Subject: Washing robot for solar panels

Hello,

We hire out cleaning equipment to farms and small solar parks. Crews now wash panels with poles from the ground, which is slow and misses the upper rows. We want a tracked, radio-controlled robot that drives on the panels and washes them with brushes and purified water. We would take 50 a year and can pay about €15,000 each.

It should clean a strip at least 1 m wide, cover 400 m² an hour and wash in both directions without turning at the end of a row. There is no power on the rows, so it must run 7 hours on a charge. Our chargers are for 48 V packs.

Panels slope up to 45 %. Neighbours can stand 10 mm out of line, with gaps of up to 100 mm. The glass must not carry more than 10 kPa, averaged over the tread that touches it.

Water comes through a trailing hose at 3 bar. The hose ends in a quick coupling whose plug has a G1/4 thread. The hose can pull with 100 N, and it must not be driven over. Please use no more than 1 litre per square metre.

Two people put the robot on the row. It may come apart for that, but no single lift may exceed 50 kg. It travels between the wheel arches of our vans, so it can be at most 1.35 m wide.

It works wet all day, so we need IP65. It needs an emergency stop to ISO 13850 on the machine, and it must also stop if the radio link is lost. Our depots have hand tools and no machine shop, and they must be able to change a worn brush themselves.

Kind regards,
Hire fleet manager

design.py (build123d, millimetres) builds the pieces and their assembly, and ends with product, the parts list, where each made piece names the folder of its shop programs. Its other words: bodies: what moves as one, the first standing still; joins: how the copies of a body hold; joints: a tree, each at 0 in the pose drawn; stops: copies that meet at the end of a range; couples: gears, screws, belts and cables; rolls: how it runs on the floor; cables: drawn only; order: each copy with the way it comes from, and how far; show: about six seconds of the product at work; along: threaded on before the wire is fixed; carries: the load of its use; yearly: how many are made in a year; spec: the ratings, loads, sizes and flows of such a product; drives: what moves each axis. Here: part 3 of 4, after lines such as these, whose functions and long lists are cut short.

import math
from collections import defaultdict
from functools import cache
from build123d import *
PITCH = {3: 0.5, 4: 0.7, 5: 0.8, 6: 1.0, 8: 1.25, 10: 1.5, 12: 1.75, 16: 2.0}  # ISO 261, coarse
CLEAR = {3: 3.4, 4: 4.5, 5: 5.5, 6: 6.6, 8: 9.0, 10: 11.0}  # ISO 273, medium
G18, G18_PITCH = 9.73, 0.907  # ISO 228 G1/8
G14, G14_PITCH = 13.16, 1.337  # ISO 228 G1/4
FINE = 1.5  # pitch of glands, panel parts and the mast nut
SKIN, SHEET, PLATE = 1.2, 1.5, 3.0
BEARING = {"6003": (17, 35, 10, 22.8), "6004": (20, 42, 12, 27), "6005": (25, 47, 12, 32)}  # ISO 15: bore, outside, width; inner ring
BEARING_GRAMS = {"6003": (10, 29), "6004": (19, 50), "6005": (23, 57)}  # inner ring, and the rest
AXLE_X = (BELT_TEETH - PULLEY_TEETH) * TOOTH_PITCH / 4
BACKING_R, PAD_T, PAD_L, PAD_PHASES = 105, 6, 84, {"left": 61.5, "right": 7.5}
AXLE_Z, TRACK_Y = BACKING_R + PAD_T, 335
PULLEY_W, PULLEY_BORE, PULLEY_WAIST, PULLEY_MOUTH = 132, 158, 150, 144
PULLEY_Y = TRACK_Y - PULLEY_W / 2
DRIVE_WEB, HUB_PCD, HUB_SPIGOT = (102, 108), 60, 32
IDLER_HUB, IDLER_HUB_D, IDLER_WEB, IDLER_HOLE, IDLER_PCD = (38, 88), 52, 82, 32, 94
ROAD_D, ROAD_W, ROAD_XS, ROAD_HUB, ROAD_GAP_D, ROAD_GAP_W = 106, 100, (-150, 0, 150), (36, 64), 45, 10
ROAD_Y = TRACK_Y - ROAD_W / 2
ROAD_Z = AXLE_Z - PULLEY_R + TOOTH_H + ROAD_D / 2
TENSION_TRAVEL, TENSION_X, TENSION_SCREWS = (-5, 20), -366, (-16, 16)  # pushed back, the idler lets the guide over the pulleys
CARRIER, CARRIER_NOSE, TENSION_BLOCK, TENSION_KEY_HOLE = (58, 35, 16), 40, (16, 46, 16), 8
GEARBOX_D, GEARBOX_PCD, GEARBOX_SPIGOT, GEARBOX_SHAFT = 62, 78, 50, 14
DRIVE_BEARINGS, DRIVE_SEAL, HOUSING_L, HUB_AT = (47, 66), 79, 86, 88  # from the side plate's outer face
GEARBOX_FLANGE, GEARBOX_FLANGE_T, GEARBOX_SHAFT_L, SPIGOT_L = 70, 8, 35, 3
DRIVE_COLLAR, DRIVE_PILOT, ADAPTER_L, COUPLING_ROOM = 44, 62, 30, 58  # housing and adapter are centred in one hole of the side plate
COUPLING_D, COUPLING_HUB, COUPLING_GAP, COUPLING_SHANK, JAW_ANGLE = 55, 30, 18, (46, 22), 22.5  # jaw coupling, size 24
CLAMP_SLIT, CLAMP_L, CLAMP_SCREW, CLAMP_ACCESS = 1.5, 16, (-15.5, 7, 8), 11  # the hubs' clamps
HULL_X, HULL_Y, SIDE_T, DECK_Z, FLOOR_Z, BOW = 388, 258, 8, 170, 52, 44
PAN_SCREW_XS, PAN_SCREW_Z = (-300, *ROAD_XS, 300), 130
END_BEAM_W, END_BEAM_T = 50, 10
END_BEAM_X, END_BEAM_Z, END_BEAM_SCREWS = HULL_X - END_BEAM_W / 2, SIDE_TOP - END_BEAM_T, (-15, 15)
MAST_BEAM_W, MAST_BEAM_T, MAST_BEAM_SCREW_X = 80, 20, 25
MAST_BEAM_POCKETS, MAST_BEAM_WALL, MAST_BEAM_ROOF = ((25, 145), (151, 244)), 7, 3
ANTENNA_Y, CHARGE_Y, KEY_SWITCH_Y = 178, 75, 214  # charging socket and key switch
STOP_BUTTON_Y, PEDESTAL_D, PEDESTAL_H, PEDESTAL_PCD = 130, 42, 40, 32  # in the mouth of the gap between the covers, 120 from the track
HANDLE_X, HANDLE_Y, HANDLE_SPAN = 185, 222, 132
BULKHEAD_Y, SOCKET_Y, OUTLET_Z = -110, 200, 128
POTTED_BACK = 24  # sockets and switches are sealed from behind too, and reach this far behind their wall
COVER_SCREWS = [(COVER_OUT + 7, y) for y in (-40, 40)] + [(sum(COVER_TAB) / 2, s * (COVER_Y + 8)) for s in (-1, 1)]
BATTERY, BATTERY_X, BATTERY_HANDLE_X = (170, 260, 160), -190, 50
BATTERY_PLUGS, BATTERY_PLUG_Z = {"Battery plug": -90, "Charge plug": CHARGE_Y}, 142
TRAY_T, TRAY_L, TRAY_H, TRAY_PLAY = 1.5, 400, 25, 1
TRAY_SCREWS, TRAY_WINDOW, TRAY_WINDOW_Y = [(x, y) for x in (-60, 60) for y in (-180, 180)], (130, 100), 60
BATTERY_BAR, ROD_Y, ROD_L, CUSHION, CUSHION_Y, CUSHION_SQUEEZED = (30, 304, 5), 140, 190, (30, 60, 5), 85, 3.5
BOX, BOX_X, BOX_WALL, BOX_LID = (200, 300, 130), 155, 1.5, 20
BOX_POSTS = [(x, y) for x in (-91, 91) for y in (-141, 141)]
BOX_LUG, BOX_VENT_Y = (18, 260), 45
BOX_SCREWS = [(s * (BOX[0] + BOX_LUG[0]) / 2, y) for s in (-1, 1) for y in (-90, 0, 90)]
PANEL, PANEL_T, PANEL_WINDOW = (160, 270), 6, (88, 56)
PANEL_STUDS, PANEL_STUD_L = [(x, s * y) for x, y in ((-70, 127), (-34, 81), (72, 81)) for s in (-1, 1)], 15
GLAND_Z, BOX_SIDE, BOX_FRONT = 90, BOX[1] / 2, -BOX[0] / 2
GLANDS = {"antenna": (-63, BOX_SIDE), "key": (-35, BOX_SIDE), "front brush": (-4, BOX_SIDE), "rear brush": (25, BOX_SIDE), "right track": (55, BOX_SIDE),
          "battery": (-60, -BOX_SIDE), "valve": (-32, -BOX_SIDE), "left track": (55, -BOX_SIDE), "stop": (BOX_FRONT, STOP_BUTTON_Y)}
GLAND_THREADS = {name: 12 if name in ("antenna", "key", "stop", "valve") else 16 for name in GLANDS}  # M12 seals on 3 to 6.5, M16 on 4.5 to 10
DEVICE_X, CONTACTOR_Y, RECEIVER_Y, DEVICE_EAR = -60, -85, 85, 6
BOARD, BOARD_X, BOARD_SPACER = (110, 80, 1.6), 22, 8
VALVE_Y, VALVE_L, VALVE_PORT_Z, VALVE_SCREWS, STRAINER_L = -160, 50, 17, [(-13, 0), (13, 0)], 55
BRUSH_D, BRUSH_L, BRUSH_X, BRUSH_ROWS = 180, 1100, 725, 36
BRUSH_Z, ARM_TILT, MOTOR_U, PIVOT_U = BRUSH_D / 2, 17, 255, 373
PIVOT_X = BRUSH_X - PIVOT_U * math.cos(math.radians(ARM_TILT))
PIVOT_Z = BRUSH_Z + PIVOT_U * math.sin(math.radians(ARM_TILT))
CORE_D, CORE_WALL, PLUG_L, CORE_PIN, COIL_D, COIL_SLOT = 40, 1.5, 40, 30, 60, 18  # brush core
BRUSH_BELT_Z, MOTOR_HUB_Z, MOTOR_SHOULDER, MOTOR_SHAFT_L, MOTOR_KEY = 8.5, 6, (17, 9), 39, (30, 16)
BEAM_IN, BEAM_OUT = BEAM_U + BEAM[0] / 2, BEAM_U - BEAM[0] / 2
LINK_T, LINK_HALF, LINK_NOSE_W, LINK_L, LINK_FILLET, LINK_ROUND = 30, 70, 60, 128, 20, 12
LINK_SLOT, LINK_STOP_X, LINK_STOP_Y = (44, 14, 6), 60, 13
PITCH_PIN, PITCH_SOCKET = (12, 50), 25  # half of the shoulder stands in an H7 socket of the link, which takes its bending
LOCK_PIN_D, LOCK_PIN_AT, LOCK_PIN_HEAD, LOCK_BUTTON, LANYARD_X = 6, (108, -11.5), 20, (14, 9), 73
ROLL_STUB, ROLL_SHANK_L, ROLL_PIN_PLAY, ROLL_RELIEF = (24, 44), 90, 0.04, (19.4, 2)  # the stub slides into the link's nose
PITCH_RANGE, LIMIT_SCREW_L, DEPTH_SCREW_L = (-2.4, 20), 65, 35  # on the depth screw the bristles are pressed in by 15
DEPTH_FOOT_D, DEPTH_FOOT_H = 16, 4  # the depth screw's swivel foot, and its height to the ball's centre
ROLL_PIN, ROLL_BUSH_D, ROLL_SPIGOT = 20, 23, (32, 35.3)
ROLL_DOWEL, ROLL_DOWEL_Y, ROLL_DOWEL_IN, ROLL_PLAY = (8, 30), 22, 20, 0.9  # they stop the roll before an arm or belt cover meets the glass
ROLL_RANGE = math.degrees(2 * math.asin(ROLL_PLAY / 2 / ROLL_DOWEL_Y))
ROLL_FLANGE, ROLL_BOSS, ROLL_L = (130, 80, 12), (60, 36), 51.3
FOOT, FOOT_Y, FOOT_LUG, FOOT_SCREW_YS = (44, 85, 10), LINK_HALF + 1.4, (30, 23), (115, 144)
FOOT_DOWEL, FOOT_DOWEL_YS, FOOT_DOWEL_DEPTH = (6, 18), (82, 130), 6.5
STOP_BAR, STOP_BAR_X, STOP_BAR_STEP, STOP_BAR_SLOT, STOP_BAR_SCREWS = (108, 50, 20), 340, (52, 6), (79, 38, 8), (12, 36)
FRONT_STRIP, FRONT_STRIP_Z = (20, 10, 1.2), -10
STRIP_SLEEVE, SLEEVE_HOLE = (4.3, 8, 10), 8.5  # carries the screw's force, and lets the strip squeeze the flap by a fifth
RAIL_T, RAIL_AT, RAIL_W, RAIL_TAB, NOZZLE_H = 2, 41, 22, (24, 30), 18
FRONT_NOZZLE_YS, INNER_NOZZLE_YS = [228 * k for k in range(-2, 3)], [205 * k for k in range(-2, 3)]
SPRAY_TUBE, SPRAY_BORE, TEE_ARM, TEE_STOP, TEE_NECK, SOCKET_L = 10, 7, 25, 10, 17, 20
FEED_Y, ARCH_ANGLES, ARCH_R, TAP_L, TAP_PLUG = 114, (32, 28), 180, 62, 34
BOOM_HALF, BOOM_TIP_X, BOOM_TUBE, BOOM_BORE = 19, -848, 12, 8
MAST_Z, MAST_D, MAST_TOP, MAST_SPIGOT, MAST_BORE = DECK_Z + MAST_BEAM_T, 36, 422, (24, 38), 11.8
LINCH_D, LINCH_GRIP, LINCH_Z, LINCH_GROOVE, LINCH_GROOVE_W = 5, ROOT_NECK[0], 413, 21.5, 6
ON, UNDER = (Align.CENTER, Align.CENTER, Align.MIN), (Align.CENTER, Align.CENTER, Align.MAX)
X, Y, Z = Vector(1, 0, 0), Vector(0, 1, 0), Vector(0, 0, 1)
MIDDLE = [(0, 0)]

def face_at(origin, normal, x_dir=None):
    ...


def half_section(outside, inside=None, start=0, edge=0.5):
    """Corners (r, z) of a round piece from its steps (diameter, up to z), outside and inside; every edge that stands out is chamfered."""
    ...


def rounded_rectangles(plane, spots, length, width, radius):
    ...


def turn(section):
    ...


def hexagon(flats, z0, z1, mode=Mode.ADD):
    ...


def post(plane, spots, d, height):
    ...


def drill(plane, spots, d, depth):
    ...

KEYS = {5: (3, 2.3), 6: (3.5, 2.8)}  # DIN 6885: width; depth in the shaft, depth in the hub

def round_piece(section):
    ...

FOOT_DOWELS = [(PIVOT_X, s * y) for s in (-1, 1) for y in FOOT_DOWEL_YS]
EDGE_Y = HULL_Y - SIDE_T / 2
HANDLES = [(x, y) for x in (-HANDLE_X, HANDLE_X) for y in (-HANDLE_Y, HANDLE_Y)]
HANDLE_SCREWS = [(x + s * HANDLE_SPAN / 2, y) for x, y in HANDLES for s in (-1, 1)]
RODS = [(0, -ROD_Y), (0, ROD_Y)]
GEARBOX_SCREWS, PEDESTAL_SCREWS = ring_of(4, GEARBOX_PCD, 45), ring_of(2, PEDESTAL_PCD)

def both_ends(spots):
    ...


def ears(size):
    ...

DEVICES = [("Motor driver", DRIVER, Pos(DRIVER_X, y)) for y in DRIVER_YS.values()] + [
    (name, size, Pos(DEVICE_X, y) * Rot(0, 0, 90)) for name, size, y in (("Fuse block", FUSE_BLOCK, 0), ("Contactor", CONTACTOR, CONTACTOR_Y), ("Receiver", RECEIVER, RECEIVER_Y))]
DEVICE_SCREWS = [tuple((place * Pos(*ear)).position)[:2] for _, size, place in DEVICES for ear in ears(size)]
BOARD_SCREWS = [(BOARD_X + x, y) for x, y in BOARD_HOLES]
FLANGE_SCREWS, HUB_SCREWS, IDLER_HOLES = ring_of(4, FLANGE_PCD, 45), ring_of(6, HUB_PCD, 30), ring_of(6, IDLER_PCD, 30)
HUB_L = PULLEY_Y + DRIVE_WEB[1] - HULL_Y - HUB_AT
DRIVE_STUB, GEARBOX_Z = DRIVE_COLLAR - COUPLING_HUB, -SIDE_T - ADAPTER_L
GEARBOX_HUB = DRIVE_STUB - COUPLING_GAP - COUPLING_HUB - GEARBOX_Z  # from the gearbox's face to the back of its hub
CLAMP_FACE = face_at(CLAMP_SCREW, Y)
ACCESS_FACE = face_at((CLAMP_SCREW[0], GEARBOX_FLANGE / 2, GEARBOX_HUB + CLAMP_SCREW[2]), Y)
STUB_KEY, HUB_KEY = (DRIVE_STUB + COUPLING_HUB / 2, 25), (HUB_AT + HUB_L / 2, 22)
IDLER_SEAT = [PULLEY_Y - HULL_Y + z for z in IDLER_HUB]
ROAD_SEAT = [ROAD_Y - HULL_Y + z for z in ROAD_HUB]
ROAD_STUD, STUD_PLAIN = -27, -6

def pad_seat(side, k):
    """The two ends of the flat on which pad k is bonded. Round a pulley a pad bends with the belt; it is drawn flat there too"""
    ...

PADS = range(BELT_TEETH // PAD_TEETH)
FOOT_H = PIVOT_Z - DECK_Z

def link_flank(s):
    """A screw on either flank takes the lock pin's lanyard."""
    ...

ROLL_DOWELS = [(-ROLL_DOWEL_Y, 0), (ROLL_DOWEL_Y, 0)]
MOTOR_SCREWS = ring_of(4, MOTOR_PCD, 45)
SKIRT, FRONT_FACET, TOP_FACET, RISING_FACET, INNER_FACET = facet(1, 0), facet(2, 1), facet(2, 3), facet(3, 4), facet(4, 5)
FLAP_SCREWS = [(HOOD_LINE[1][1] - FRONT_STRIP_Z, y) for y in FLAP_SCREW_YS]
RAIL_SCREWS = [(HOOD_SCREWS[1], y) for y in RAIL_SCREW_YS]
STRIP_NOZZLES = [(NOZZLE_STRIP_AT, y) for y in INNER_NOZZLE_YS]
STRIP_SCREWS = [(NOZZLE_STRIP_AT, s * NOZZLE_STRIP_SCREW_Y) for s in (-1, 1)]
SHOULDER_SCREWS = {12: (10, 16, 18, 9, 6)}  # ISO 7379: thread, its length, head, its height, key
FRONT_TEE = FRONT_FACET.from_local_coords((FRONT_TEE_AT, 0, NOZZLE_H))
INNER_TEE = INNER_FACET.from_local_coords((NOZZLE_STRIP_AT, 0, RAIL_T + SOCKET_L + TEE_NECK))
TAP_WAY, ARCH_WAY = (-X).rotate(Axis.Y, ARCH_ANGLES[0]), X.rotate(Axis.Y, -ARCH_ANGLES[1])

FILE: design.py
@cache
def make_linch_pin():
    """Head at z = 0. Two balls behind its grip lock it until the button in the head is pressed."""
    with BuildPart() as pin:
        turn(half_section([(LINCH_D, 0), (10, 16), (5, 20)], start=-LINCH_GRIP - 6))
        with Locations(*[(0, s * (LINCH_D / 2 - 0.6), -LINCH_GRIP - 1) for s in (-1, 1)]):
            Sphere(1)
        with Locations((18, -10, 12)):
            Torus(21, 1.5)
    return pin.part


@cache
def make_lock_pin():
    """Head at z = 0. A ball under the link locks it until its button is pressed."""
    with BuildPart() as pin:
        turn(half_section([(LOCK_PIN_D, 0), (12, 4), (9, LOCK_PIN_HEAD - 3), (17, LOCK_PIN_HEAD)], start=-LINK_T - 7))
        with Locations((0, 0.6 - LOCK_PIN_D / 2, -LINK_T - 1)):
            Sphere(1)
    return pin.part


@cache
def make_lock_button():
    d, height = LOCK_BUTTON
    return round_piece(half_section([(5, LOCK_PIN_HEAD + 2), (d, LOCK_PIN_HEAD + height)], start=LOCK_PIN_HEAD, edge=1.5))


@cache
def make_valve():
    """Solenoid valve, drawn open; the water runs toward -y"""
    with BuildPart() as valve:
        Box(36, VALVE_L, 32, align=ON)
        extrude(rounded_rectangles(Plane.XY.offset(32), MIDDLE, 30, 36, 5), 40)
        inlet, outlet = (face_at((0, s * VALVE_L / 2, VALVE_PORT_Z), Y * s) for s in (1, -1))
        drill(inlet, MIDDLE, 6, VALVE_L)
        drill(inlet, MIDDLE, G14, 11)
        drill(outlet, MIDDLE, G18, 9)
        drill(face_at((0, 0, 0), -Z), VALVE_SCREWS, 4, 9)
    return valve.part


@cache
def make_strainer():
    with BuildPart() as strainer:
        turn(half_section([(G14, 0), (28, STRAINER_L - 15), (19, STRAINER_L)], [(7, 4), (22, STRAINER_L - 19), (BOOM_BORE, STRAINER_L - 14), (BOOM_TUBE, STRAINER_L)], start=-9))
    return strainer.part


@cache
def make_panel_part(thread, thread_l, steps, bore=0, flats=0, potted=False):
    """A part that stands on a wall at z = 0, with its thread through it. potted: a sealed back shell holds its lead."""
    with BuildPart() as piece:
        turn(half_section([(thread, 0), *steps], start=-thread_l, edge=1))
        if potted:
            turn(half_section([(thread - 3, 1 - thread_l)], start=-POTTED_BACK, edge=1))
        if flats:
            hexagon(flats, 0, 3.5)
        if bore:
            drill(Plane.XY.offset(steps[-1][1]), MIDDLE, bore, steps[-1][1] + thread_l)
    return piece.part


@cache
def make_bulkhead():
    with BuildPart() as union:
        add(make_panel_part(16, 16, ((17, 18),), SPRAY_BORE, 19))
        drill(Plane.XY, MIDDLE, SPRAY_TUBE, 16)
        drill(Plane.XY.offset(18), MIDDLE, SPRAY_TUBE, 15)
    return union.part


# Bought parts: electrics

def make_gland():
    return make_panel_part(16, 8, ((15.2, 5.5), (21, 25)), 9, 19)


def make_small_gland():
    return make_panel_part(12, 8, ((11.4, 5.5), (16.7, 22)), 5, 15)


def make_box_vent():
    """Its membrane lets air through and keeps water out."""
    return make_panel_part(12, 10, ((16, 8),), flats=17)


def make_head_socket():
    return make_panel_part(20, 14, ((26, 4), (20, 16)), potted=True)


def make_charge_socket():
    """With its cap on."""
    return make_panel_part(20, 14, ((26, 4), (24, 20)), potted=True)


def make_stop_button():
    return make_panel_part(22, 14, ((30, 8), (22, 18), (40, 32)), potted=True)


def make_key_switch():
    return make_panel_part(22, 14, ((30, 8), (22, 20)), potted=True)


def make_antenna():
    return make_panel_part(12, 14, ((16, 14), (11, 45), (9, 110)))


PLUG_L_OVERALL = 40


@cache
def make_plug():
    return round_piece(half_section([(26, 14), (22, 32), (14, PLUG_L_OVERALL)], [(20, 10), (0, PLUG_L_OVERALL)], edge=1))


@cache
def make_battery():
    with BuildPart() as pack:
        extrude(rounded_rectangles(Plane.XY, MIDDLE, *BATTERY[:2], 10), BATTERY[2])
        fillet(pack.edges().group_by(Axis.Z)[-1], 4)
        post(face_at((BATTERY[0] / 2, 0, BATTERY_PLUG_Z - FLOOR_Z - TRAY_T), X), [(y, 0) for y in BATTERY_PLUGS.values()], 20, 12)
        for s in (-1, 1):  # handles
            with BuildSketch(face_at((s * BATTERY_HANDLE_X, 0, BATTERY[2]), X)):
                RectangleRounded(140, 88, 16)
                RectangleRounded(116, 66, 8, mode=Mode.SUBTRACT)
            extrude(amount=9, both=True)
    return pack.part


def box_shell(height, floor):
    """Walls from z = 0 and a block in each upper corner, with a floor from that height."""
    extrude(rounded_rectangles(Plane.XY, MIDDLE, *BOX[:2], 8), height)
    extrude(rounded_rectangles(Plane.XY, MIDDLE, BOX[0] - 2 * BOX_WALL, BOX[1] - 2 * BOX_WALL, 8 - BOX_WALL), height, mode=Mode.SUBTRACT)
    extrude(rounded_rectangles(Plane.XY.offset(floor), MIDDLE, *BOX[:2], 8), BOX_WALL)
    post(Plane.XY.offset(height - BOX_LID), BOX_POSTS, 16, BOX_LID)


def gland_face(name):
    x, y = GLANDS[name]
    return face_at((x, y, GLAND_Z), -X if x == BOX_FRONT else Y * (y / BOX_SIDE))


VENT_FACE = face_at((BOX_FRONT, BOX_VENT_Y, GLAND_Z), -X)


@cache
def make_control_box():
    """Its floor has no hole: the studs are welded to it, and it is screwed down by lugs outside its walls."""
    with BuildPart() as box:
        box_shell(BOX[2], 0)
        extrude(rounded_rectangles(Plane.XY, MIDDLE, BOX[0] + 2 * BOX_LUG[0], BOX_LUG[1], 5), BOX_WALL)
        post(Plane.XY.offset(BOX_WALL), PANEL_STUDS, 5, PANEL_STUD_L)
        drill(Plane.XY.offset(BOX[2]), BOX_POSTS, 4, 14)
        drill(Plane.XY.offset(BOX_WALL), BOX_SCREWS, CLEAR[5], BOX_WALL)
        drill(VENT_FACE, MIDDLE, 12.2, BOX_WALL)
        for name, d in GLAND_THREADS.items():
            drill(gland_face(name), MIDDLE, d + 0.2, BOX_WALL)
    return box.part


@cache
def make_box_lid():
    with BuildPart() as lid:
        box_shell(BOX_LID, BOX_LID - BOX_WALL)
        drill(Plane.XY.offset(BOX_LID), BOX_POSTS, CLEAR[4], BOX_LID)
    return lid.part


@cache
def make_device(size):
    """A module with an ear at each end and a strip of terminals on top."""
    length, width, height = size
    with BuildPart() as device:
        extrude(rounded_rectangles(Plane.XY, MIDDLE, length, width, 2), height - 8)
        extrude(rounded_rectangles(Plane.XY, MIDDLE, length + 4 * DEVICE_EAR, 14, 4), PLATE)
        Box(length - 6, 12, height, align=ON)
        drill(Plane.XY.offset(PLATE), ears(size), CLEAR[4], PLATE)
    return device.part

# What each piece is made of, or bought as

AL, AL_SHEET, STAINLESS = "aluminium 6061-T6", "aluminium 5052-H32", "stainless steel 303"
RED, GREEN, GOLD, BLACK = (f"{colour} anodised" for colour in ("#c2352f", "#2a6e30", "#b08a2c", "#1d1d20"))
BRIGHT = "stainless steel"
MADE = [
    (AL, RED, ["Side plate left", "Side plate right"]),
    (AL_SHEET, RED, ["Belly pan", "Deck", "Front cover", "Rear cover"]),
    (AL, "aluminium", ["End beam", "Drive hub", "Drive housing", "Axle carrier", "Tension block", "Brush core", "Idler spacer", "Road spacer", "Drive spacer", "Motor spacer", "Battery bar", "Nut plate",
                       "Gearbox adapter"]),
    (AL_SHEET, "aluminium", ["Battery tray", "Mounting plate"]),
    (AL, GOLD, ["Drive pulley", "Idler pulley", "Road wheel"]),
    (AL_SHEET, GOLD, ["Pulley flange"]),
    ("aluminium 7075-T6", "aluminium", ["Road axle", "Idler axle", "Core plug", "Drive journal"]),
    (STAINLESS, BRIGHT, ["Drive shaft", "Idle journal", "Seal sleeve", "Counterweight"]),
    (AL, BLACK, ["Stop bar", "Mast beam", "Pivot foot", "Head link", "Roll housing", "Arm A", "Arm B", "Boom spacer", "Tip block", "Root block"]),
    ("stainless steel 316", "blackened steel", ["Mast"]),
    (AL, "#f2c500 paint", ["Stop pedestal"]),
    ("aluminium 6063-T6", BLACK, ["Head beam", "Front strip"]),
    (AL_SHEET, BLACK, ["Inner strip", "Nozzle rail", "Boom plate"]),
    (AL_SHEET, GREEN, ["Hood", "Cheek A", "Cheek B", "Nozzle strip"]),
    ("silicone", "#d8d8d4 plastic", ["Front flap", "Inner flap"]),
    ("rubber EPDM", "#85878f rubber", ["Pad"]),
    ("PA12", "black plastic", ["Belt cover"]),
    ("FR4", "green", ["Controller board"]),
    ("stainless steel 420", BRIGHT, ["Roll pin"]),
]
PIECES = {name: {"folder": name.lower().replace(" ", "_"), "material": material, "finish": finish} for material, finish, names in MADE for name in names}


def thread(male, d, pitch, start, way, length):
    return {"male": male, "d": d, "pitch": pitch, "from": list(Vector(start)), "to": list(Vector(start) + Vector(way) * length)}


def tapped(plane, spots, d, depth, pitch=None):
    return [thread(False, d, pitch or PITCH[d], plane.from_local_coords(spot), -plane.z_dir, depth) for spot in spots]


def stem(d, pitch, length):
    return [thread(True, d, pitch, (0, 0, 0), -Z, length)]


def buy(name, sold_as, finish=BRIGHT, material=None, grams=None, threads=None, **more):
    entry = {"bought": sold_as, "finish": finish, "material": material, "grams": grams, "threads": threads, **more}
    PIECES[name] = {key: value for key, value in entry.items() if value}
    return name


PIECES["Road axle"]["threads"] = [thread(True, 12, PITCH[12], (0, 0, STUD_PLAIN), -Z, STUD_PLAIN - ROAD_STUD)]
PIECES["Head link"]["threads"] = tapped(Plane.XY.offset(LINK_T / 2 - LINK_SLOT[2]), [(LINK_STOP_X, LINK_STOP_Y)], 8, LINK_T - LINK_SLOT[2]) + tapped(
    Plane.XY.offset(LINK_T / 2), [(LINK_STOP_X, -LINK_STOP_Y)], 6, LINK_T)
PIECES["Mast"]["threads"] = [thread(True, MAST_SPIGOT[0], FINE, (0, 0, -MAST_BEAM_T), -Z, MAST_SPIGOT[1] - MAST_BEAM_T)]

PLASTIC, TUBE_GREEN, NICKEL, BLUE = "black plastic", "#0f8a62 plastic", "nickel", "#2a55b8 plastic"
UNDERSIDE = face_at((0, 0, 0), -Z)
TRACK_MOTOR = "brushless DC motor 48 V 200 W with 40:1 planetary gearhead, Hall sensors and spring-applied brake, IP67"
BRUSH_MOTOR = "brushless DC motor 48 V 180 W with 12:1 planetary gearhead and Hall sensors, IP67"
TRACK_BELT = "polyurethane timing belt 700 H 500, steel cords, with K13 guide and 19 mm foam backing"
SWIVEL, TAP = "swivelling quick coupling: stainless G1/4 plug, and push-in elbow 12 with release collar", "mini ball valve, 10 mm stem and push-in, with seat friction"
ENCLOSURE = "aluminium enclosure 300 x 200 x 150, 1.5 sheet, IP66, with gasketed lid, welded floor studs and outside lugs"
LOCK_PIN = f"self-locking ball-lock pin {LOCK_PIN_D} x {LINK_T}, hardened stainless, with push button and lanyard"
buy("Track gearmotor", TRACK_MOTOR, BLACK, "steel", 2260)
buy("Track gearmotor shaft", TRACK_MOTOR, BRIGHT, "steel", 140)
buy("Brush gearmotor", BRUSH_MOTOR, "#55565a paint", "steel", 1480, tapped(Plane.XY, MOTOR_SCREWS, 5, 12))
buy("Brush gearmotor shaft", BRUSH_MOTOR, BRIGHT, "steel", 150, tapped(Plane.XY.offset(MOTOR_SHAFT_L), MIDDLE, 5, 12))
buy("Track belt", TRACK_BELT, "#d9d9d6 plastic", "TPU", 1060)
for side in PAD_PHASES:
    buy(f"Belt backing {side}", TRACK_BELT, "#ee5a26 plastic", "foam", 950)
buy("Brush belt", "timing belt HTD 660-5M-15", "black rubber", "rubber", 40)
buy("Brush pulley", "timing pulley HTD 30-5M-15, bore 20 with keyway", "aluminium", AL)
buy("Motor pulley", "timing pulley HTD 30-5M-15, bore 14 with keyway", "aluminium", AL)
buy("Bristle coil", "brush sleeve 180 x 40 x 1100, polypropylene carrier with a cross hole and a slot, soft nylon 6.12 bristles", "#17171a plastic", "PA6", 1200)
buy("Handle", "bridge handle 132, polyamide, M6 inserts", "#3c3c40 plastic", "PA6-GF30", 60, tapped(UNDERSIDE, [(s * HANDLE_SPAN / 2, 0) for s in (-1, 1)], 6, 12))
buy("Lip seal", "shaft seal 25 x 42 x 7", "black rubber", "rubber NBR", 10)
buy("Pitch bush", "flanged polymer bush 12 x 14 x 20", "#44464a plastic", "acetal (POM)")
buy("Roll bush", "flanged polymer bush 20 x 23 x 21.5", "#44464a plastic", "acetal (POM)")
for name in ("Lower boom bush", "Upper boom bush"):
    buy(name, "polymer bush 25 x 28 x 20", "#44464a plastic", "acetal (POM)")
buy("Thrust washer", "polymer thrust washer 30 x 38 x 1.5", "#44464a plastic", "acetal (POM)")
buy("Coupling hub", "jaw coupling clamping hub, size 24, aluminium, bore 14 with keyway", "aluminium", AL,
    threads=tapped(CLAMP_FACE.offset(-CLAMP_SCREW[1] - CLAMP_SLIT / 2), MIDDLE, 6, 15))
buy("Coupling spider", "jaw coupling spider, size 24, 98 Shore A, 60 N m rated, 120 peak", "#b5302a plastic", "TPU")
buy("Blanking plug", f"rubber blanking plug for an {CLAMP_ACCESS} hole", "black rubber", "rubber EPDM", 1)
buy("Pitch pin", "shoulder screw ISO 7379 {} x {}, hardened stainless, with locking patch".format(*PITCH_PIN), BRIGHT, "stainless steel 420", threads=stem(10, PITCH[10], SHOULDER_SCREWS[12][1]))
buy("Lock pin", LOCK_PIN, BRIGHT, "stainless steel 420")
buy("Lock button", LOCK_PIN, "#5b7fe0 plastic", "PA6")
for name, (d, length) in (("Roll dowel", ROLL_DOWEL), ("Foot dowel", FOOT_DOWEL)):
    buy(name, f"dowel pin ISO 8734 {d} m6 x {length}, hardened stainless", BRIGHT, "stainless steel 420")
buy("Strip sleeve", "spacer sleeve 4.3 x 8 x 10, aluminium", "aluminium", AL)
buy("Lip sleeve", "spacer sleeve 4.3 x 8 x 15, aluminium", "aluminium", AL)
buy("Cushion", "self-adhesive EPDM foam pad 30 x 60 x 5", "black rubber", "foam", 2)
buy("Grommet", "open grommet, 6 inside, for a 12 hole in 3 sheet", "black rubber", "rubber EPDM", 1)
buy("Depth screw", f"set screw M8 x {DEPTH_SCREW_L} with swivel foot {DEPTH_FOOT_D}, 25 degrees, hardened stainless", BRIGHT, "stainless steel 420",
    threads=[thread(True, 8, PITCH[8], (0, 0, 4), Z, DEPTH_SCREW_L - 8)])
for name, size in (("Stub key", "5 x 5 x 25"), ("Motor key", "5 x 5 x 16"), ("Hub key", "6 x 6 x 22"), ("Journal key", "6 x 6 x 18")):
    buy(name, f"parallel key DIN 6885 A {size}, A4", BRIGHT, "stainless steel 316")
for name, size in (("Washer 5", "5.3 x 20 x 1.5"), ("Washer 6", "6.4 x 18 x 1.6"), ("Washer 8", "8.4 x 24 x 2"), ("Washer 10", "10.5 x 25 x 4"), ("Brush washer", "8.4 x 30 x 3")):
    buy(name, f"large washer {size}, A2", BRIGHT, "stainless steel 304")
for name, size in (("Tapping screw", "TAPPING 4.2x13"), ("Lip screw", "TAPPING 4.2x25"), ("Clinch nut", "CLINCH M4"), ("Rod", f"ROD M6x{ROD_L}"), ("Wing nut", "DIN315 M6"),
                   ("Nut M6", "ISO4032 M6"), ("Thin nut M8", "ISO4035 M8"), ("Mast nut", "ISO4035 M24x1.5"), ("Washer 12", "ISO7089 M12"),
                   *((f"Plain washer {d}", f"ISO7089 M{d}") for d in (5, 6, 8)), *((f"Lock nut M{d}", f"ISO10511 M{d}") for d in (4, 5, 6, 12))):
    buy(name, size, material="stainless steel 304")
buy("Core pin", f"spring pin ISO 8752 6 x {COIL_D}, A2", BRIGHT, "stainless steel 304", 8)
buy("Linch pin", f"self-locking ball-lock pin {LINCH_D} x {LINCH_GRIP} with pull ring", BRIGHT, "stainless steel 304")
buy("Nozzle tee", "push-in branch tee G1/8 x 10", PLASTIC, "PBT-GF30", 18, stem(G18, G18_PITCH, 7))
buy("Nozzle elbow", "push-in elbow G1/8 x 10", PLASTIC, "PBT-GF30", 14, stem(G18, G18_PITCH, 7))
buy("Union tee", "push-in tee 10", PLASTIC, "PBT-GF30", 12)
buy("Feed tee", "push-in tee 10, nickel-plated brass", NICKEL, "brass CW617N", 35)
buy("Nozzle socket", "hexagon socket G1/8 x 20, nickel-plated brass", NICKEL, "brass CW617N", 18, tapped(Plane.XY.offset(SOCKET_L), MIDDLE, G18, SOCKET_L, G18_PITCH))
buy("Nozzle", "flat fan nozzle G1/8, 110 degrees, 0.2 l/min at 2 bar", "brass", "brass CW617N", 10, stem(G18, G18_PITCH, 10))
buy("Tap body", TAP, NICKEL, "brass CW617N", 45)
buy("Tap lever", TAP, PLASTIC, "PA6", 6)
for name, size in (("Arch tube", "10 x 7"), ("Front hose", "10 x 7"), ("Rear hose", "10 x 7"), ("Boom tube", "12 x 8"), ("Mast hose", "12 x 8")):
    buy(name, f"polyurethane tube {size}", TUBE_GREEN, "TPU")
buy("Inlet", "quick coupling plug G1/4, stainless", BRIGHT, "stainless steel 316", threads=stem(G14, G14_PITCH, 9))
buy("Connector", "push-in connector G1/4 x 12", NICKEL, "brass CW617N", 22, stem(G14, G14_PITCH, 9))
buy("Swivel stem", SWIVEL, BRIGHT, "stainless steel 316", 25, stem(G14, G14_PITCH, 9))
buy("Swivel elbow", SWIVEL, PLASTIC, "PBT-GF30", 25)
buy("Water valve", "solenoid valve 48 V 6 W, normally shut, 10 bar, IP65", PLASTIC, "PA6-GF30", 190, tapped(UNDERSIDE, VALVE_SCREWS, 4, 9)
    + [thread(False, d, pitch, (0, s * VALVE_L / 2, VALVE_PORT_Z), -Y * s, depth) for s, d, pitch, depth in ((1, G14, G14_PITCH, 11), (-1, G18, G18_PITCH, 9))])
buy("Strainer", "in-line strainer G1/4 x 12, 100 mesh", "#9aa0a6 plastic", "PP", 30, stem(G14, G14_PITCH, 9))
buy("Bulkhead", "push-in bulkhead union 10, M16 x 1.5", PLASTIC, "PBT-GF30", 15, stem(16, FINE, 16))
buy("Gland", "GLAND M16", PLASTIC)
buy("Small gland", "GLAND M12", PLASTIC)
buy("Box vent", "pressure equalising membrane vent M12 x 1.5 with O-ring, IP68", PLASTIC, "PA6", 4, stem(12, FINE, 10))
buy("Head socket", "panel socket M20, 8 poles, keyed, 10 A, with potted lead, IP68 front and back", PLASTIC, "PA6", 25, stem(20, FINE, 14))
buy("Charge socket", "charging socket M20, 2 poles, keyed, 10 A, with cap and potted lead, IP68 front and back", PLASTIC, "PA6", 30, stem(20, FINE, 14))
buy("Charge plug", "cable plug, 2 poles, keyed, snap lock, 10 A, IP67", PLASTIC, "PA6", 30)
buy("Head plug", "cable plug, 8 poles, keyed, snap lock, 10 A, IP68", PLASTIC, "PA6", 30)
buy("Battery plug", "cable plug, 2 poles, keyed, snap lock, 40 A, IP67", "#e2761b plastic", "PA6", 40)
buy("Stop button", "emergency stop switch 22 mm, latching, two normally closed contacts, 60 V 2 A, with potted lead, IP67 front and back", "red plastic", "PA6", 55, stem(22, FINE, 14))
buy("Key switch", "key switch 22 mm, off, on and spring-return start, 60 V 2 A, with potted lead, IP67 front and back", PLASTIC, "PA6", 50, stem(22, FINE, 14))
buy("Antenna", "whip antenna 868 MHz, M12 stud", PLASTIC, "TPE", 25, stem(12, FINE, 14))
PANEL_NUTS = {12: (17, 4), 16: (20, 5), 20: (24, 5), 22: (27, 5)}
for d, (_, height) in PANEL_NUTS.items():
    buy(f"Panel nut M{d}", f"panel nut M{d} x 1.5", PLASTIC, "PA6", threads=tapped(Plane.XY.offset(height), MIDDLE, d, height, FINE))
buy("Battery", "lithium-ion battery pack 48 V 40 Ah (13S8P, 21700) with protection board (BMS), thermistor, fused charging port and two handles, IP67", "#2b2d31 plastic", "ABS", 9000)
buy("Control box", ENCLOSURE, "aluminium", AL_SHEET, threads=tapped(Plane.XY.offset(BOX[2]), BOX_POSTS, 4, 14)
    + [thread(True, 5, PITCH[5], (x, y, BOX_WALL), Z, PANEL_STUD_L) for x, y in PANEL_STUDS])
buy("Box lid", ENCLOSURE, "aluminium", AL_SHEET)
buy("Motor driver", "brushless motor driver 48 V, 10 A rated, 20 A peak, four-quadrant, Hall inputs, torque-off input, brake, speed and alarm outputs", BLACK, AL, 140)
buy("Fuse block", "fuse and distribution block 58 V: main fuse 40 A, 4 x 15 A, 2 x 2 A", PLASTIC, "PBT-GF30 V0", 90)
buy("Contactor", "contactor 60 V 50 A, coil 48 V 3 W", PLASTIC, "PBT-GF30 V0", 130)
buy("Receiver", "safety radio receiver 868 MHz, 5 V, 300 m, PL d, with two monitored stop contacts and a start contact, 60 V 2 A", "#33507a plastic", "ABS", 70)
buy("Board spacer", "hexagon spacer M3 x 8, male and female", NICKEL, "brass C360", threads=stem(3, PITCH[3], 5) + tapped(Plane.XY.offset(BOARD_SPACER), MIDDLE, 3, 6))


# Where each copy goes, on which body, and in which order
# Plain nuts, and screws that stay in tapped metal, are set with threadlocker; pipe threads, nozzle stems and seal sleeves with sealant.
# The wheels' bearings are pressed in with retaining compound. The pitch pins are tightened to 12 N m, which their seats in the link bear.

PLACES, BODIES, JOINS, JOINTS, STOPS, COUPLES, DRIVES = defaultdict(list), defaultdict(list, hull=[]), [], [], [], [], []
ORDER = []
FLIP = Rot(180, 0, 0)


def axis_of(place, local=Z):
    return (place * Pos(local)).position - place.position


def numbers(vector):
    return [round(v, 4) for v in vector]


def copy(piece, place, body):
    PLACES[piece].append(place)
    BODIES[body].append(name := f"{piece}-{len(PLACES[piece])}")
    return name


def nth(piece, s):
    """Of a pair, the left or front copy is the first."""
    return f"{piece}-{1 + (s > 0)}"


class Bench:
    """A sub-assembly. Places and ways are given in its frame; a copy comes along its own z unless a way is named."""

    def __init__(self, frame, body, steps=None):
        self.frame, self.body, self.steps = frame, body, [] if steps is None else steps

    def within(self, place, body=None):
        return Bench(self.frame * place, body or self.body, self.steps)

    def step(self, names, way, travel, **more):
        self.steps.append({"put": names, **({"from": numbers(way), "travel": travel} if self.steps and not more else {}), **more})

    def put_all(self, piece, places, way=None, travel=60, body=None, **more):
        places = [self.frame * getattr(p, "location", p) for p in places]
        names = [copy(piece, place, body or self.body) for place in places]
        self.step(names, axis_of(self.frame, way) if way else axis_of(places[0]), travel, **more)
        return names

    def put(self, piece, place=Location(), way=None, travel=60, body=None, **more):
        return self.put_all(piece, [place], way, travel, body, **more)[0]

    def on_face(self, piece, plane, spots=MIDDLE, **how):
        return self.put_all(piece, [plane.location * Pos(*spot) for spot in spots], **how)

    def screws(self, head, d, length, plane, spots=MIDDLE, **how):
        standard = {"Button": "ISO7380", "Cap": "ISO4762", "Countersunk": "ISO10642", "Hexagon": "ISO4017"}[head]
        piece = buy(f"{head} screw M{d}x{length}", f"{standard} M{d}x{length}", material="stainless steel 304")
        return self.on_face(piece, plane, spots, **{"travel": length + 10, **how})

    def nuts(self, piece, plane, spots, grip, travel=20):
        """Behind a face whose screws pass through the grip."""
        return self.put_all(piece, [plane.location * Pos(*spot, -grip) * FLIP for spot in spots], travel=travel)

    def unit(self, parts, place, way, travel):
        """parts: (piece, body) of one bought unit."""
        names = [copy(piece, self.frame * place, body) for piece, body in parts]
        self.step(names, axis_of(self.frame, way), travel)
        return names

    def bearing(self, number, z, way, inner_body, outer_body, housing=None, travel=110):
        """housing: the copy that its outer ring is pressed into."""
        rings = zip(("inner", "outer"), (BRIGHT, BLUE), BEARING_GRAMS[number], (inner_body, outer_body))
        parts = [(buy(f"Bearing {number} {ring} ring", f"ball bearing {number}-2RS C3, stainless", finish, "stainless steel 420", grams), body) for ring, finish, grams, body in rings]
        inner, outer = self.unit(parts, Pos(0, 0, z), way, travel)
        if housing:
            JOINS.append([outer, housing, "press"])
        return inner

    def end_screw(self, d, length, z, thickness, body=None, washer=None):
        self.put(washer or f"Washer {d}", Pos(0, 0, z), body=body)
        piece = buy(f"End screw M{d}x{length}", f"button screw ISO 7380 M{d} x {length}, A2, with locking patch DIN 267-28", BRIGHT, "stainless steel 304", threads=stem(d, PITCH[d], length))
        self.put(piece, Pos(0, 0, z + thickness), travel=length + 10, body=body)

    def washed_screws(self, head, d, length, plane, spots):
        self.on_face(f"Plain washer {d}", plane, spots, travel=10)
        return self.screws(head, d, length, plane.offset(1 if d < 6 else 1.6), spots)

    def fit(self, name, other, way, travel, **more):
        self.steps.append({"group": name, "steps": other.steps})
        self.step(["@" + name], axis_of(self.frame, way), travel, **more)


def hinge(name, on, moves, place, local=Z, **more):
    JOINTS.append({"name": name, "type": "hinge", "on": on, "moves": moves, "at": numbers(place.position), "axis": numbers(axis_of(place, local)), **more})


def axle_frame(x, z, s):
    """On a side plate's outer face, with z outboard."""
    return face_at((x, s * HULL_Y, z), Y * s).location


def wheel_hinge(name, place):
    hinge(name, "hull", name, Pos(place.position), Y)


SIDES = {"left": -1, "right": 1}
ENDS = {"front": -1, "rear": 1}
PULLEY_AT = Pos(0, 0, PULLEY_Y - HULL_Y)
TRACK_PARTS = {side: {} for side in SIDES}


def coupling_hub(bench, place, shaft):
    hub = bench.within(place)
    JOINS.append([hub.put("Coupling hub", way=Z), shaft, "clamp"])
    hub.screws("Cap", 6, 20, CLAMP_FACE, travel=55)


def track_drive(side_bench, side, frame):
    body = f"{side} drive"
    line = Bench(frame, body)
    housing = line.put("Drive housing", body="hull")
    inner = [line.bearing("6004", DRIVE_BEARINGS[0], -Z, body, "hull", housing)]
    line.put("Drive spacer", Pos(0, 0, DRIVE_BEARINGS[0] + 12))
    inner.append(line.bearing("6004", DRIVE_BEARINGS[1], Z, body, "hull", housing))
    stub = Bench(frame, body)
    shaft = stub.put("Drive shaft")
    JOINS.append([stub.put("Stub key", Pos(GEARBOX_SHAFT / 2 - KEYS[5][0], 0, STUB_KEY[0]), X), shaft, "press"])
    coupling_hub(stub, Pos(0, 0, DRIVE_COLLAR) * FLIP, shaft)
    stub.put("Coupling spider", Pos(0, 0, DRIVE_STUB - COUPLING_GAP), -Z)
    line.fit(f"{side} drive shaft", stub, -Z, 140)
    JOINS.extend([ring, shaft, "press"] for ring in inner)
    line.put("Seal sleeve", Pos(0, 0, DRIVE_BEARINGS[1] + 12))
    JOINS.append([line.put("Lip seal", Pos(0, 0, DRIVE_SEAL), body="hull"), housing, "press"])
    JOINS.append([line.put("Hub key", Pos(10 - KEYS[6][0], 0, HUB_KEY[0]), X), shaft, "press"])
    line.put("Drive hub", Pos(0, 0, HUB_AT))
    line.end_screw(8, 16, HUB_AT + HUB_L, 2)
    plate = Bench(frame, "hull", side_bench.steps)
    plate.fit(f"{side} drive line", line, Z, 60)
    gearmotor = Bench(frame * Pos(0, 0, GEARBOX_Z), body)
    motor = gearmotor.unit([("Track gearmotor", "hull"), ("Track gearmotor shaft", body)], Location(), -Z, 60)
    adapter = gearmotor.put("Gearbox adapter", body="hull")
    coupling_hub(gearmotor, Pos(0, 0, GEARBOX_HUB), motor[1])
    JOINS.append([gearmotor.put("Blanking plug", ACCESS_FACE, travel=15, body="hull"), adapter, "press"])
    plate.fit(f"{side} gearmotor", gearmotor, -Z, 60)
    plate.screws("Cap", 6, 55, UNDERSIDE.offset(GEARBOX_FLANGE_T - GEARBOX_Z), GEARBOX_SCREWS)
    wheel_hinge(body, frame)
    DRIVES.append({"joint": body, "by": motor, "rated": 20, "peak": 40, "speed": 450, "brake": True})


def free_wheel(plate, body, piece, place, number, hub, spacer):
    """A wheel on two bearings, pushed onto its stub axle."""
    wheel, width = Bench(plate.frame * place, body), BEARING[number][2]
    drum = wheel.put(piece)
    wheel.bearing(number, hub[0], -Z, "hull", body, drum)
    wheel.put(spacer, Pos(0, 0, hub[0] + width), travel=100, body="hull")
    wheel.bearing(number, hub[1] - width, Z, "hull", body, drum)
    plate.fit(body, wheel, Z, 140)
    wheel_hinge(body, plate.frame)
    return drum


def track_side(side, s):
    bench = Bench(Location(), "hull")
    bench.put(f"Side plate {side}", face_at((0, s * HULL_Y, AXLE_Z), -Y))
    track_drive(bench, side, axle_frame(AXLE_X, AXLE_Z, s))
    inside = bench.within(axle_frame(-AXLE_X, AXLE_Z, s) * UNDERSIDE.offset(SIDE_T).location)
    block = inside.within(Pos(TENSION_X + AXLE_X, 0, 0))
    block.put("Tension block")
    block.washed_screws("Cap", 5, 25, Plane.XY.offset(TENSION_BLOCK[2]), [(0, y) for y in TENSION_SCREWS])
    inside.put("Axle carrier")
    block.washed_screws("Cap", 6, 45, face_at((-TENSION_BLOCK[0] / 2, 0, CARRIER[2] / 2), -X), MIDDLE)
    for k, x in enumerate(ROAD_XS, 1):
        plate = bench.within(axle_frame(x, ROAD_Z, s))
        plate.put("Road axle")
        plate.put("Washer 12", UNDERSIDE.offset(SIDE_T))
        plate.put("Lock nut M12", UNDERSIDE.offset(SIDE_T + 2.5))
        TRACK_PARTS[side][f"road wheel {k}"] = free_wheel(plate, f"{side} road wheel {k}", "Road wheel", Pos(0, 0, ROAD_Y - HULL_Y), "6003", ROAD_HUB, "Road spacer")
        plate.end_screw(8, 16, ROAD_SEAT[1], 2)
    return bench


def pulleys(main, side, s):
    wheel = main.within(axle_frame(AXLE_X, AXLE_Z, s) * PULLEY_AT, f"{side} drive")
    TRACK_PARTS[side]["drive"] = wheel.put("Drive pulley", travel=150)
    wheel.screws("Countersunk", 5, 16, Plane.XY.offset(DRIVE_WEB[1]), HUB_SCREWS, travel=60)
    plate = main.within(axle_frame(-AXLE_X, AXLE_Z, s))
    plate.put("Idler axle")
    TRACK_PARTS[side]["idler"] = free_wheel(plate, f"{side} idler", "Idler pulley", PULLEY_AT, "6004", IDLER_HUB, "Idler spacer")
    plate.put("Washer 10", Pos(0, 0, IDLER_SEAT[1]))
    plate.screws("Cap", 10, 130, Plane.XY.offset(IDLER_SEAT[1] + 4), travel=170)


def track(main, side, s):
    loop = Bench(face_at((0, s * TRACK_Y, AXLE_Z), -Y).location, "hull")
    belt, backing = loop.unit([("Track belt", "hull"), (f"Belt backing {side}", "hull")], Location(), Z, 0)
    for k in PADS:
        a, b = pad_seat(side, k)
        along = (b - a).normalized()
        JOINS.append([loop.put("Pad", face_at((a + b) / 2, Z.cross(along), along), travel=20), backing, "glue"])
    main.fit(f"{side} track", loop, Y * s, 160, in_place="wound")  # the endless belt is walked on over the slackened idler
    for wheel, x in (("drive", AXLE_X), ("idler", -AXLE_X)):
        rim = main.within(axle_frame(x, AXLE_Z, s) * PULLEY_AT * Pos(0, 0, PULLEY_W), f"{side} {wheel}")
        rim.put("Pulley flange")
        rim.screws("Countersunk", 3, 10, Plane.XY.offset(PLATE), FLANGE_SCREWS)
    parts = TRACK_PARTS[side]
    # The road wheels have no teeth: they roll on the tips of the belt's
    COUPLES.extend({"follows": f"{side} {wheel}", "drive": f"{side} drive", "between": [name, parts["drive"]], "belt": belt} for wheel, name in parts.items() if wheel != "drive")


def end_frame(s):
    """x points outward, toward that end's head."""
    return Rot(0, 0, 90 - 90 * s)


def end_beam(s):
    bench = Bench(end_frame(s) * Pos(0, 0, END_BEAM_Z), "hull")
    beam = bench.put("End beam", Pos(END_BEAM_X, 0, 0))
    JOINS.extend([dowel, beam, "press"] for dowel in bench.on_face("Foot dowel", Plane.XY, FOOT_DOWELS))
    bench.put("Stop bar", Pos(STOP_BAR_X, 0, 0), -Z)
    bench.washed_screws("Cap", 8, 30, UNDERSIDE.offset(STOP_BAR[2]), [(STOP_BAR_X + x, 0) for x in STOP_BAR_SCREWS])
    return bench


def panel_part(bench, piece, plane, thread_d, wall):
    name = bench.put(piece, plane)
    bench.nuts(f"Panel nut M{thread_d}", plane, MIDDLE, wall, POTTED_BACK + 16)
    return name


BOX_AT, BAR_Z = Pos(BOX_X, 0, FLOOR_Z), TRAY_T + BATTERY[2] + CUSHION_SQUEEZED
PANEL_Z = BOX_WALL + PANEL_T


def control_box():
    box = Bench(BOX_AT, "hull")
    box.put("Control box")
    for name, d in GLAND_THREADS.items():
        panel_part(box, "Gland" if d == 16 else "Small gland", gland_face(name), d, BOX_WALL)
    panel_part(box, "Box vent", VENT_FACE, 12, BOX_WALL)
    return box


def electrics():
    panel = Bench(BOX_AT * Pos(0, 0, PANEL_Z), "hull")
    panel.put("Mounting plate")
    for name, _, place in DEVICES:
        panel.put(name, place)
    panel.screws("Button", 4, 8, Plane.XY.offset(PLATE), DEVICE_SCREWS, travel=70)
    panel.on_face("Board spacer", Plane.XY, BOARD_SCREWS)
    panel.put("Controller board", Pos(BOARD_X, 0, BOARD_SPACER))
    panel.screws("Cap", 3, 6, Plane.XY.offset(BOARD_SPACER + BOARD[2]), BOARD_SCREWS, travel=60)
    return panel


def belly():
    pan = Bench(Pos(0, 0, FLOOR_Z), "hull")
    pan.put("Belly pan")
    below = UNDERSIDE.offset(SHEET)
    tray = pan.within(Pos(BATTERY_X, 0, 0))
    tray.put("Battery tray", travel=150)
    tray.screws("Button", 5, 12, below, TRAY_SCREWS)
    tray.nuts("Lock nut M5", below, TRAY_SCREWS, SHEET + TRAY_T)
    for k, spot in enumerate(RODS, 1):
        rod = Bench(tray.frame * Pos(*spot), "hull")
        rod.put("Rod", Pos(0, 0, ROD_L - 10))
        rod.put("Nut M6", Pos(0, 0, TRAY_T), -Z, 30)
        rod.put("Nut M6", Pos(0, 0, BAR_Z) * FLIP, Z, 30)
        tray.fit(f"rod {k}", rod, Z, 30)
    tray.on_face("Lock nut M6", below, RODS, travel=20)
    valve = Bench(pan.frame * Pos(0, VALVE_Y, 0), "hull")
    valve.put("Water valve")
    valve.put("Strainer", face_at((0, VALVE_L / 2, VALVE_PORT_Z), Y))
    valve.put("Nozzle tee", face_at((0, -VALVE_L / 2, VALVE_PORT_Z), -Y))
    pan.fit("water valve", valve, Z, 150)
    pan.screws("Button", 4, 8, below, [(x, -VALVE_Y - y) for x, y in VALVE_SCREWS])
    pan.fit("control box", control_box(), Z, 150)
    box = pan.within(Pos(BOX_X, 0, 0))
    box.screws("Button", 5, 12, below, BOX_SCREWS)
    box.nuts("Lock nut M5", below, BOX_SCREWS, SHEET + BOX_WALL)
    pan.fit("electrics", electrics(), Z, 150)
    box.on_face("Lock nut M5", Plane.XY.offset(PANEL_Z), PANEL_STUDS)
    for s in ENDS.values():
        for piece, y, d in (("Bulkhead", BULKHEAD_Y, 16), ("Head socket", SOCKET_Y, 20)):
            panel_part(pan, piece, face_at((s * (HULL_X + SHEET), y, OUTLET_Z - FLOOR_Z), X * s), d, SHEET)
    return pan


def deck():
    bench = Bench(Pos(0, 0, DECK_Z), "hull")
    plate = bench.put("Deck")
    JOINS.extend([nut, plate, "press"] for nut in bench.nuts("Clinch nut", Plane.XY, both_ends(COVER_SCREWS), PLATE))
    JOINS.append([bench.put("Grommet", Pos(0, STOP_BUTTON_Y, 0), travel=15), plate, "snap"])
    bench.on_face("Handle", Plane.XY, HANDLES)
    bench.screws("Button", 6, 12, UNDERSIDE.offset(PLATE), HANDLE_SCREWS)
    beam = Bench(bench.frame, "hull")
    bar = beam.put("Mast beam")
    JOINS.append([beam.put("Grommet", Pos(0, STOP_BUTTON_Y, MAST_BEAM_T), travel=15), bar, "snap"])
    for piece, y, d in (("Charge socket", CHARGE_Y, 20), ("Key switch", KEY_SWITCH_Y, 22), ("Antenna", ANTENNA_Y, 12)):
        panel_part(beam, piece, face_at((0, y, MAST_BEAM_T), Z), d, MAST_BEAM_ROOF)
    stop = beam.within(Pos(0, STOP_BUTTON_Y, MAST_BEAM_T))
    stop.put("Stop pedestal")
    stop.screws("Button", 4, 10, UNDERSIDE.offset(MAST_BEAM_ROOF), PEDESTAL_SCREWS, travel=30)
    stop.put("Stop button", Pos(0, 0, PEDESTAL_H))
    bench.fit("mast beam", beam, Z, 80)
    bench.put("Mast", Pos(0, 0, MAST_BEAM_T))
    bench.put("Mast nut", UNDERSIDE.offset(PLATE))
    bench.put("Connector", UNDERSIDE.offset(MAST_SPIGOT[1] - MAST_BEAM_T))
    return bench


def lay_hose(bench, piece, *fittings):
    tube = bench.put(piece, in_place="threaded")
    JOINS.extend([tube, fitting, "press"] for fitting in fittings)


def hull():
    main = Bench(Location(), "hull", ORDER)
    main.fit("belly", belly(), Z, 0)
    for side, s in SIDES.items():
        main.fit(f"{side} side", track_side(side, s), Y * s, 300)
        main.screws("Button", 4, 10, face_at((0, s * EDGE_Y, FLOOR_Z - SHEET), -Z), [(x, 0) for x in PAN_SCREW_XS])
        for e in ENDS.values():
            main.screws("Button", 4, 10, face_at((e * (HULL_X + SHEET), s * EDGE_Y, PAN_SCREW_Z), X * e))
    for end, e in ENDS.items():
        main.fit(f"{end} beam", end_beam(e), Z, 100)
    for side, s in SIDES.items():
        main.screws("Button", 5, 20, face_at((0, s * HULL_Y, END_BEAM_Z + END_BEAM_T / 2), Y * s), [(e * END_BEAM_X + dx, 0) for e in (-1, 1) for dx in END_BEAM_SCREWS])
        pulleys(main, side, s)
    for end, s in ENDS.items():
        lay_hose(main, f"{end.title()} hose", "Nozzle tee-1", nth("Bulkhead", s))
    return main


ARM_FRAME = Plane((BRUSH_X, 0, BRUSH_Z), x_dir=(-X).rotate(Axis.Y, ARM_TILT), z_dir=Y).location
LINK_FRAME = Pos(PIVOT_X, 0, PIVOT_Z) * Rot(0, ARM_TILT, 0)
HOOD_FRAME, BEAM_FACE = Pos(BRUSH_X, 0, BRUSH_Z), face_at((BEAM_IN, 0, 0), X, -Z)


def head_link(frame, end):
    link = Bench(frame * LINK_FRAME, f"{end} link")
    body = link.put("Head link")
    nose = face_at((LINK_L, 0, 0), X)
    dowels = link.on_face("Roll dowel", nose.offset(-ROLL_DOWEL_IN), ROLL_DOWELS)
    JOINS.extend([dowel, body, "press"] for dowel in dowels)
    tilt = math.radians(ARM_TILT - PITCH_RANGE[0])
    ball_z = (END_BEAM_Z - STOP_BAR_STEP[1] + DEPTH_FOOT_H - PIVOT_Z + LINK_STOP_X * math.sin(tilt)) / math.cos(tilt)
    setting = Bench(link.frame * Pos(LINK_STOP_X, LINK_STOP_Y, 0), link.body)
    depth = setting.put("Depth screw", Pos(0, 0, ball_z))
    setting.put("Thin nut M8", Pos(0, 0, -LINK_T / 2) * FLIP, Z, 40)
    link.fit(f"{end} depth screw", setting, -Z, 40)
    for side, s in SIDES.items():  # the feet go onto their pins first, and with the link onto their dowels
        link.screws("Button", 5, 10, link_flank(s))
        foot = Bench(frame * Pos(PIVOT_X, s * FOOT_Y, DECK_Z) * end_frame(s), "hull")
        lug = foot.put("Pivot foot")
        JOINS.append([foot.put("Pitch bush", face_at((0, 0, FOOT_H), -Y)), lug, "press"])
        link.fit(f"{end} {side} foot", foot, Y * s, 40)
        link.put("Pitch pin", face_at((0, s * (LINK_HALF - PITCH_SOCKET), 0), Y * s), travel=80)
    hinge(f"{end} pitch", "hull", f"{end} link", link.frame, -Y, range=list(PITCH_RANGE), holds_by="load")
    hinge(f"{end} roll", f"{end} link", f"{end} head", link.frame * nose.location, range=[-ROLL_RANGE, ROLL_RANGE], holds_by="load")
    STOPS.append({"joint": f"{end} pitch", "at": PITCH_RANGE[0], "between": [depth, nth("Stop bar", ENDS[end])]})
    STOPS.extend({"joint": f"{end} roll", "at": s * ROLL_RANGE, "between": [dowels[0], nth("Roll housing", ENDS[end])]} for s in (-1, 1))
    return link


def roll_bearing(frame, end):
    housing = Bench(frame * ARM_FRAME * BEAM_FACE.location, f"{end} head")
    block = housing.put("Roll housing")
    JOINS.append([housing.put("Roll bush", Pos(0, 0, ROLL_L)), block, "press"])
    JOINS.append([housing.put("Roll bush", Pos(0, 0, -ROLL_SPIGOT[1]) * FLIP), block, "press"])
    pin = Bench(frame * LINK_FRAME * face_at((LINK_L, 0, 0), X).location, f"{end} link", housing.steps)
    pin.put("Roll pin", way=-Z, travel=100)
    pin.end_screw(8, 16, ROLL_SHANK_L, 3, washer="Brush washer")
    return housing


def brush(frame, body):
    """Its z points to the driven end."""
    roller = Bench(frame, body)
    core = roller.put("Brush core")
    roller.put("Bristle coil", travel=BRUSH_L + 60)
    for turned in (Location(), FLIP):
        end = roller.within(turned * Pos(0, 0, BRUSH_L / 2))
        plug = end.put("Core plug")
        JOINS.append([plug, core, "glue"])
        JOINS.append([end.put("Core pin", face_at((0, -COIL_D / 2, -CORE_PIN), Y), travel=130), plug, "press"])
    return roller

def spray_line(bench, fittings, first):
    """fittings: (y, piece, place) in a row, pushed on one after the other with the tubes between them, both ways from the first."""
    names = {first: fittings[first][1]}
    for way in (1, -1):
        for k in range(first + way, len(fittings) if way > 0 else -1, way):
            y, piece, place = fittings[k]
            span, centre = abs(y - fittings[k - way][0]), fittings[first][2].position
            tube = buy(f"Tube {span}", "polyurethane tube 10 x 7", TUBE_GREEN, "TPU")
            tube = bench.put(tube, face_at((centre.X, fittings[k - way][0] + way * TEE_STOP, centre.Z), Y * way), travel=30)
            names[k] = bench.put(piece, place, Y * way, 30)
            JOINS.extend([tube, names[j], "press"] for j in (k, k - way))


def nozzle_fittings(ys, centre, stem_way):
    return [(y, "Nozzle elbow" if y in (ys[0], ys[-1]) else "Nozzle tee", face_at(centre + Y * y + stem_way * TEE_NECK, -stem_way, -Y if y > 0 else Y)) for y in ys]


def spray_harness(frame, end, s):
    bench, feed_y = Bench(frame * HOOD_FRAME, f"{end} head"), s * FEED_Y
    feed, arch = face_at(FRONT_TEE + Y * feed_y, TAP_WAY, Y), face_at(INNER_TEE + Y * feed_y, ARCH_WAY, Y)
    feed_tee = bench.put("Feed tee", feed)
    tap_at = face_at(feed.offset(TEE_STOP).origin, TAP_WAY, -Y).location
    body, lever = bench.unit([("Tap body", bench.body), ("Tap lever", f"{end} tap")], tap_at, TAP_WAY, 30)
    hinge(f"{end} tap", bench.body, f"{end} tap", bench.frame * tap_at * Pos(0, 0, TAP_PLUG), Y, range=[0, 90], holds_by=[body, lever])
    tube = bench.put("Arch tube", Pos(0, feed_y, 0), TAP_WAY, 30)
    arch_tee = bench.put("Union tee", arch, -ARCH_WAY, 30)
    JOINS.extend([[body, feed_tee, "press"], [tube, body, "press"], [tube, arch_tee, "press"]])
    supply = (-feed_y, "Union tee", face_at(INNER_TEE - Y * feed_y, -Z, Y))
    for row in ([(feed_y, feed_tee, feed.location), *nozzle_fittings(FRONT_NOZZLE_YS, FRONT_TEE, FRONT_FACET.x_dir)],
                [(feed_y, arch_tee, arch.location), supply, *nozzle_fittings(INNER_NOZZLE_YS, INNER_TEE, -INNER_FACET.z_dir)]):
        row.sort(key=lambda fitting: fitting[0])
        spray_line(bench, row, [fitting[0] for fitting in row].index(feed_y))
    rail = Bench(bench.frame * FRONT_FACET.location, bench.body)
    bar = rail.put("Nozzle rail", Pos(RAIL_AT, 0, 0))
    JOINS.extend([nut, bar, "press"] for nut in rail.on_face("Clinch nut", Plane.XY.offset(RAIL_T), RAIL_SCREWS))
    bench.fit(f"{end} nozzle rail", rail, FRONT_FACET.x_dir, 60)
    for at, piece in ((RAIL_AT - RAIL_T, "Nozzle socket"), (RAIL_AT - RAIL_T + SOCKET_L, "Nozzle")):  # the fans spread along the brush
        bench.put_all(piece, [FRONT_FACET.location * face_at((at, y, NOZZLE_H), X, Z).location for y in FRONT_NOZZLE_YS])
    bench.on_face("Nozzle socket", INNER_FACET.offset(RAIL_T), STRIP_NOZZLES, way=-INNER_FACET.z_dir)
    return bench


def hood(frame, end, s):
    bench = Bench(frame * HOOD_FRAME, f"{end} head")
    bench.put("Hood")
    bench.put("Nozzle strip", INNER_FACET)
    bench.screws("Button", 5, 12, INNER_FACET.offset(RAIL_T), STRIP_SCREWS)
    bench.nuts("Lock nut M5", INNER_FACET, STRIP_SCREWS, SKIN)
    bench.fit(f"{end} spray lines", spray_harness(frame, end, s), Z, 150)
    bench.nuts("Nozzle", INNER_FACET, STRIP_NOZZLES, SKIN)
    bench.within(FRONT_FACET.location).screws("Button", 4, 6, UNDERSIDE.offset(SKIN), RAIL_SCREWS)
    row, front = SKIRT.location * Pos(FLAP_SCREWS[0][0], 0, 0), STRIP_SLEEVE[2] + FRONT_STRIP[2]
    bench.put("Front flap", row)
    bench.on_face("Strip sleeve", SKIRT, FLAP_SCREWS)
    bench.put("Front strip", row * Pos(0, 0, front - FRONT_STRIP[1]))
    bench.screws("Button", 4, 20, SKIRT.offset(front), FLAP_SCREWS)
    bench.nuts("Lock nut M4", SKIRT, FLAP_SCREWS, SKIN)
    return bench
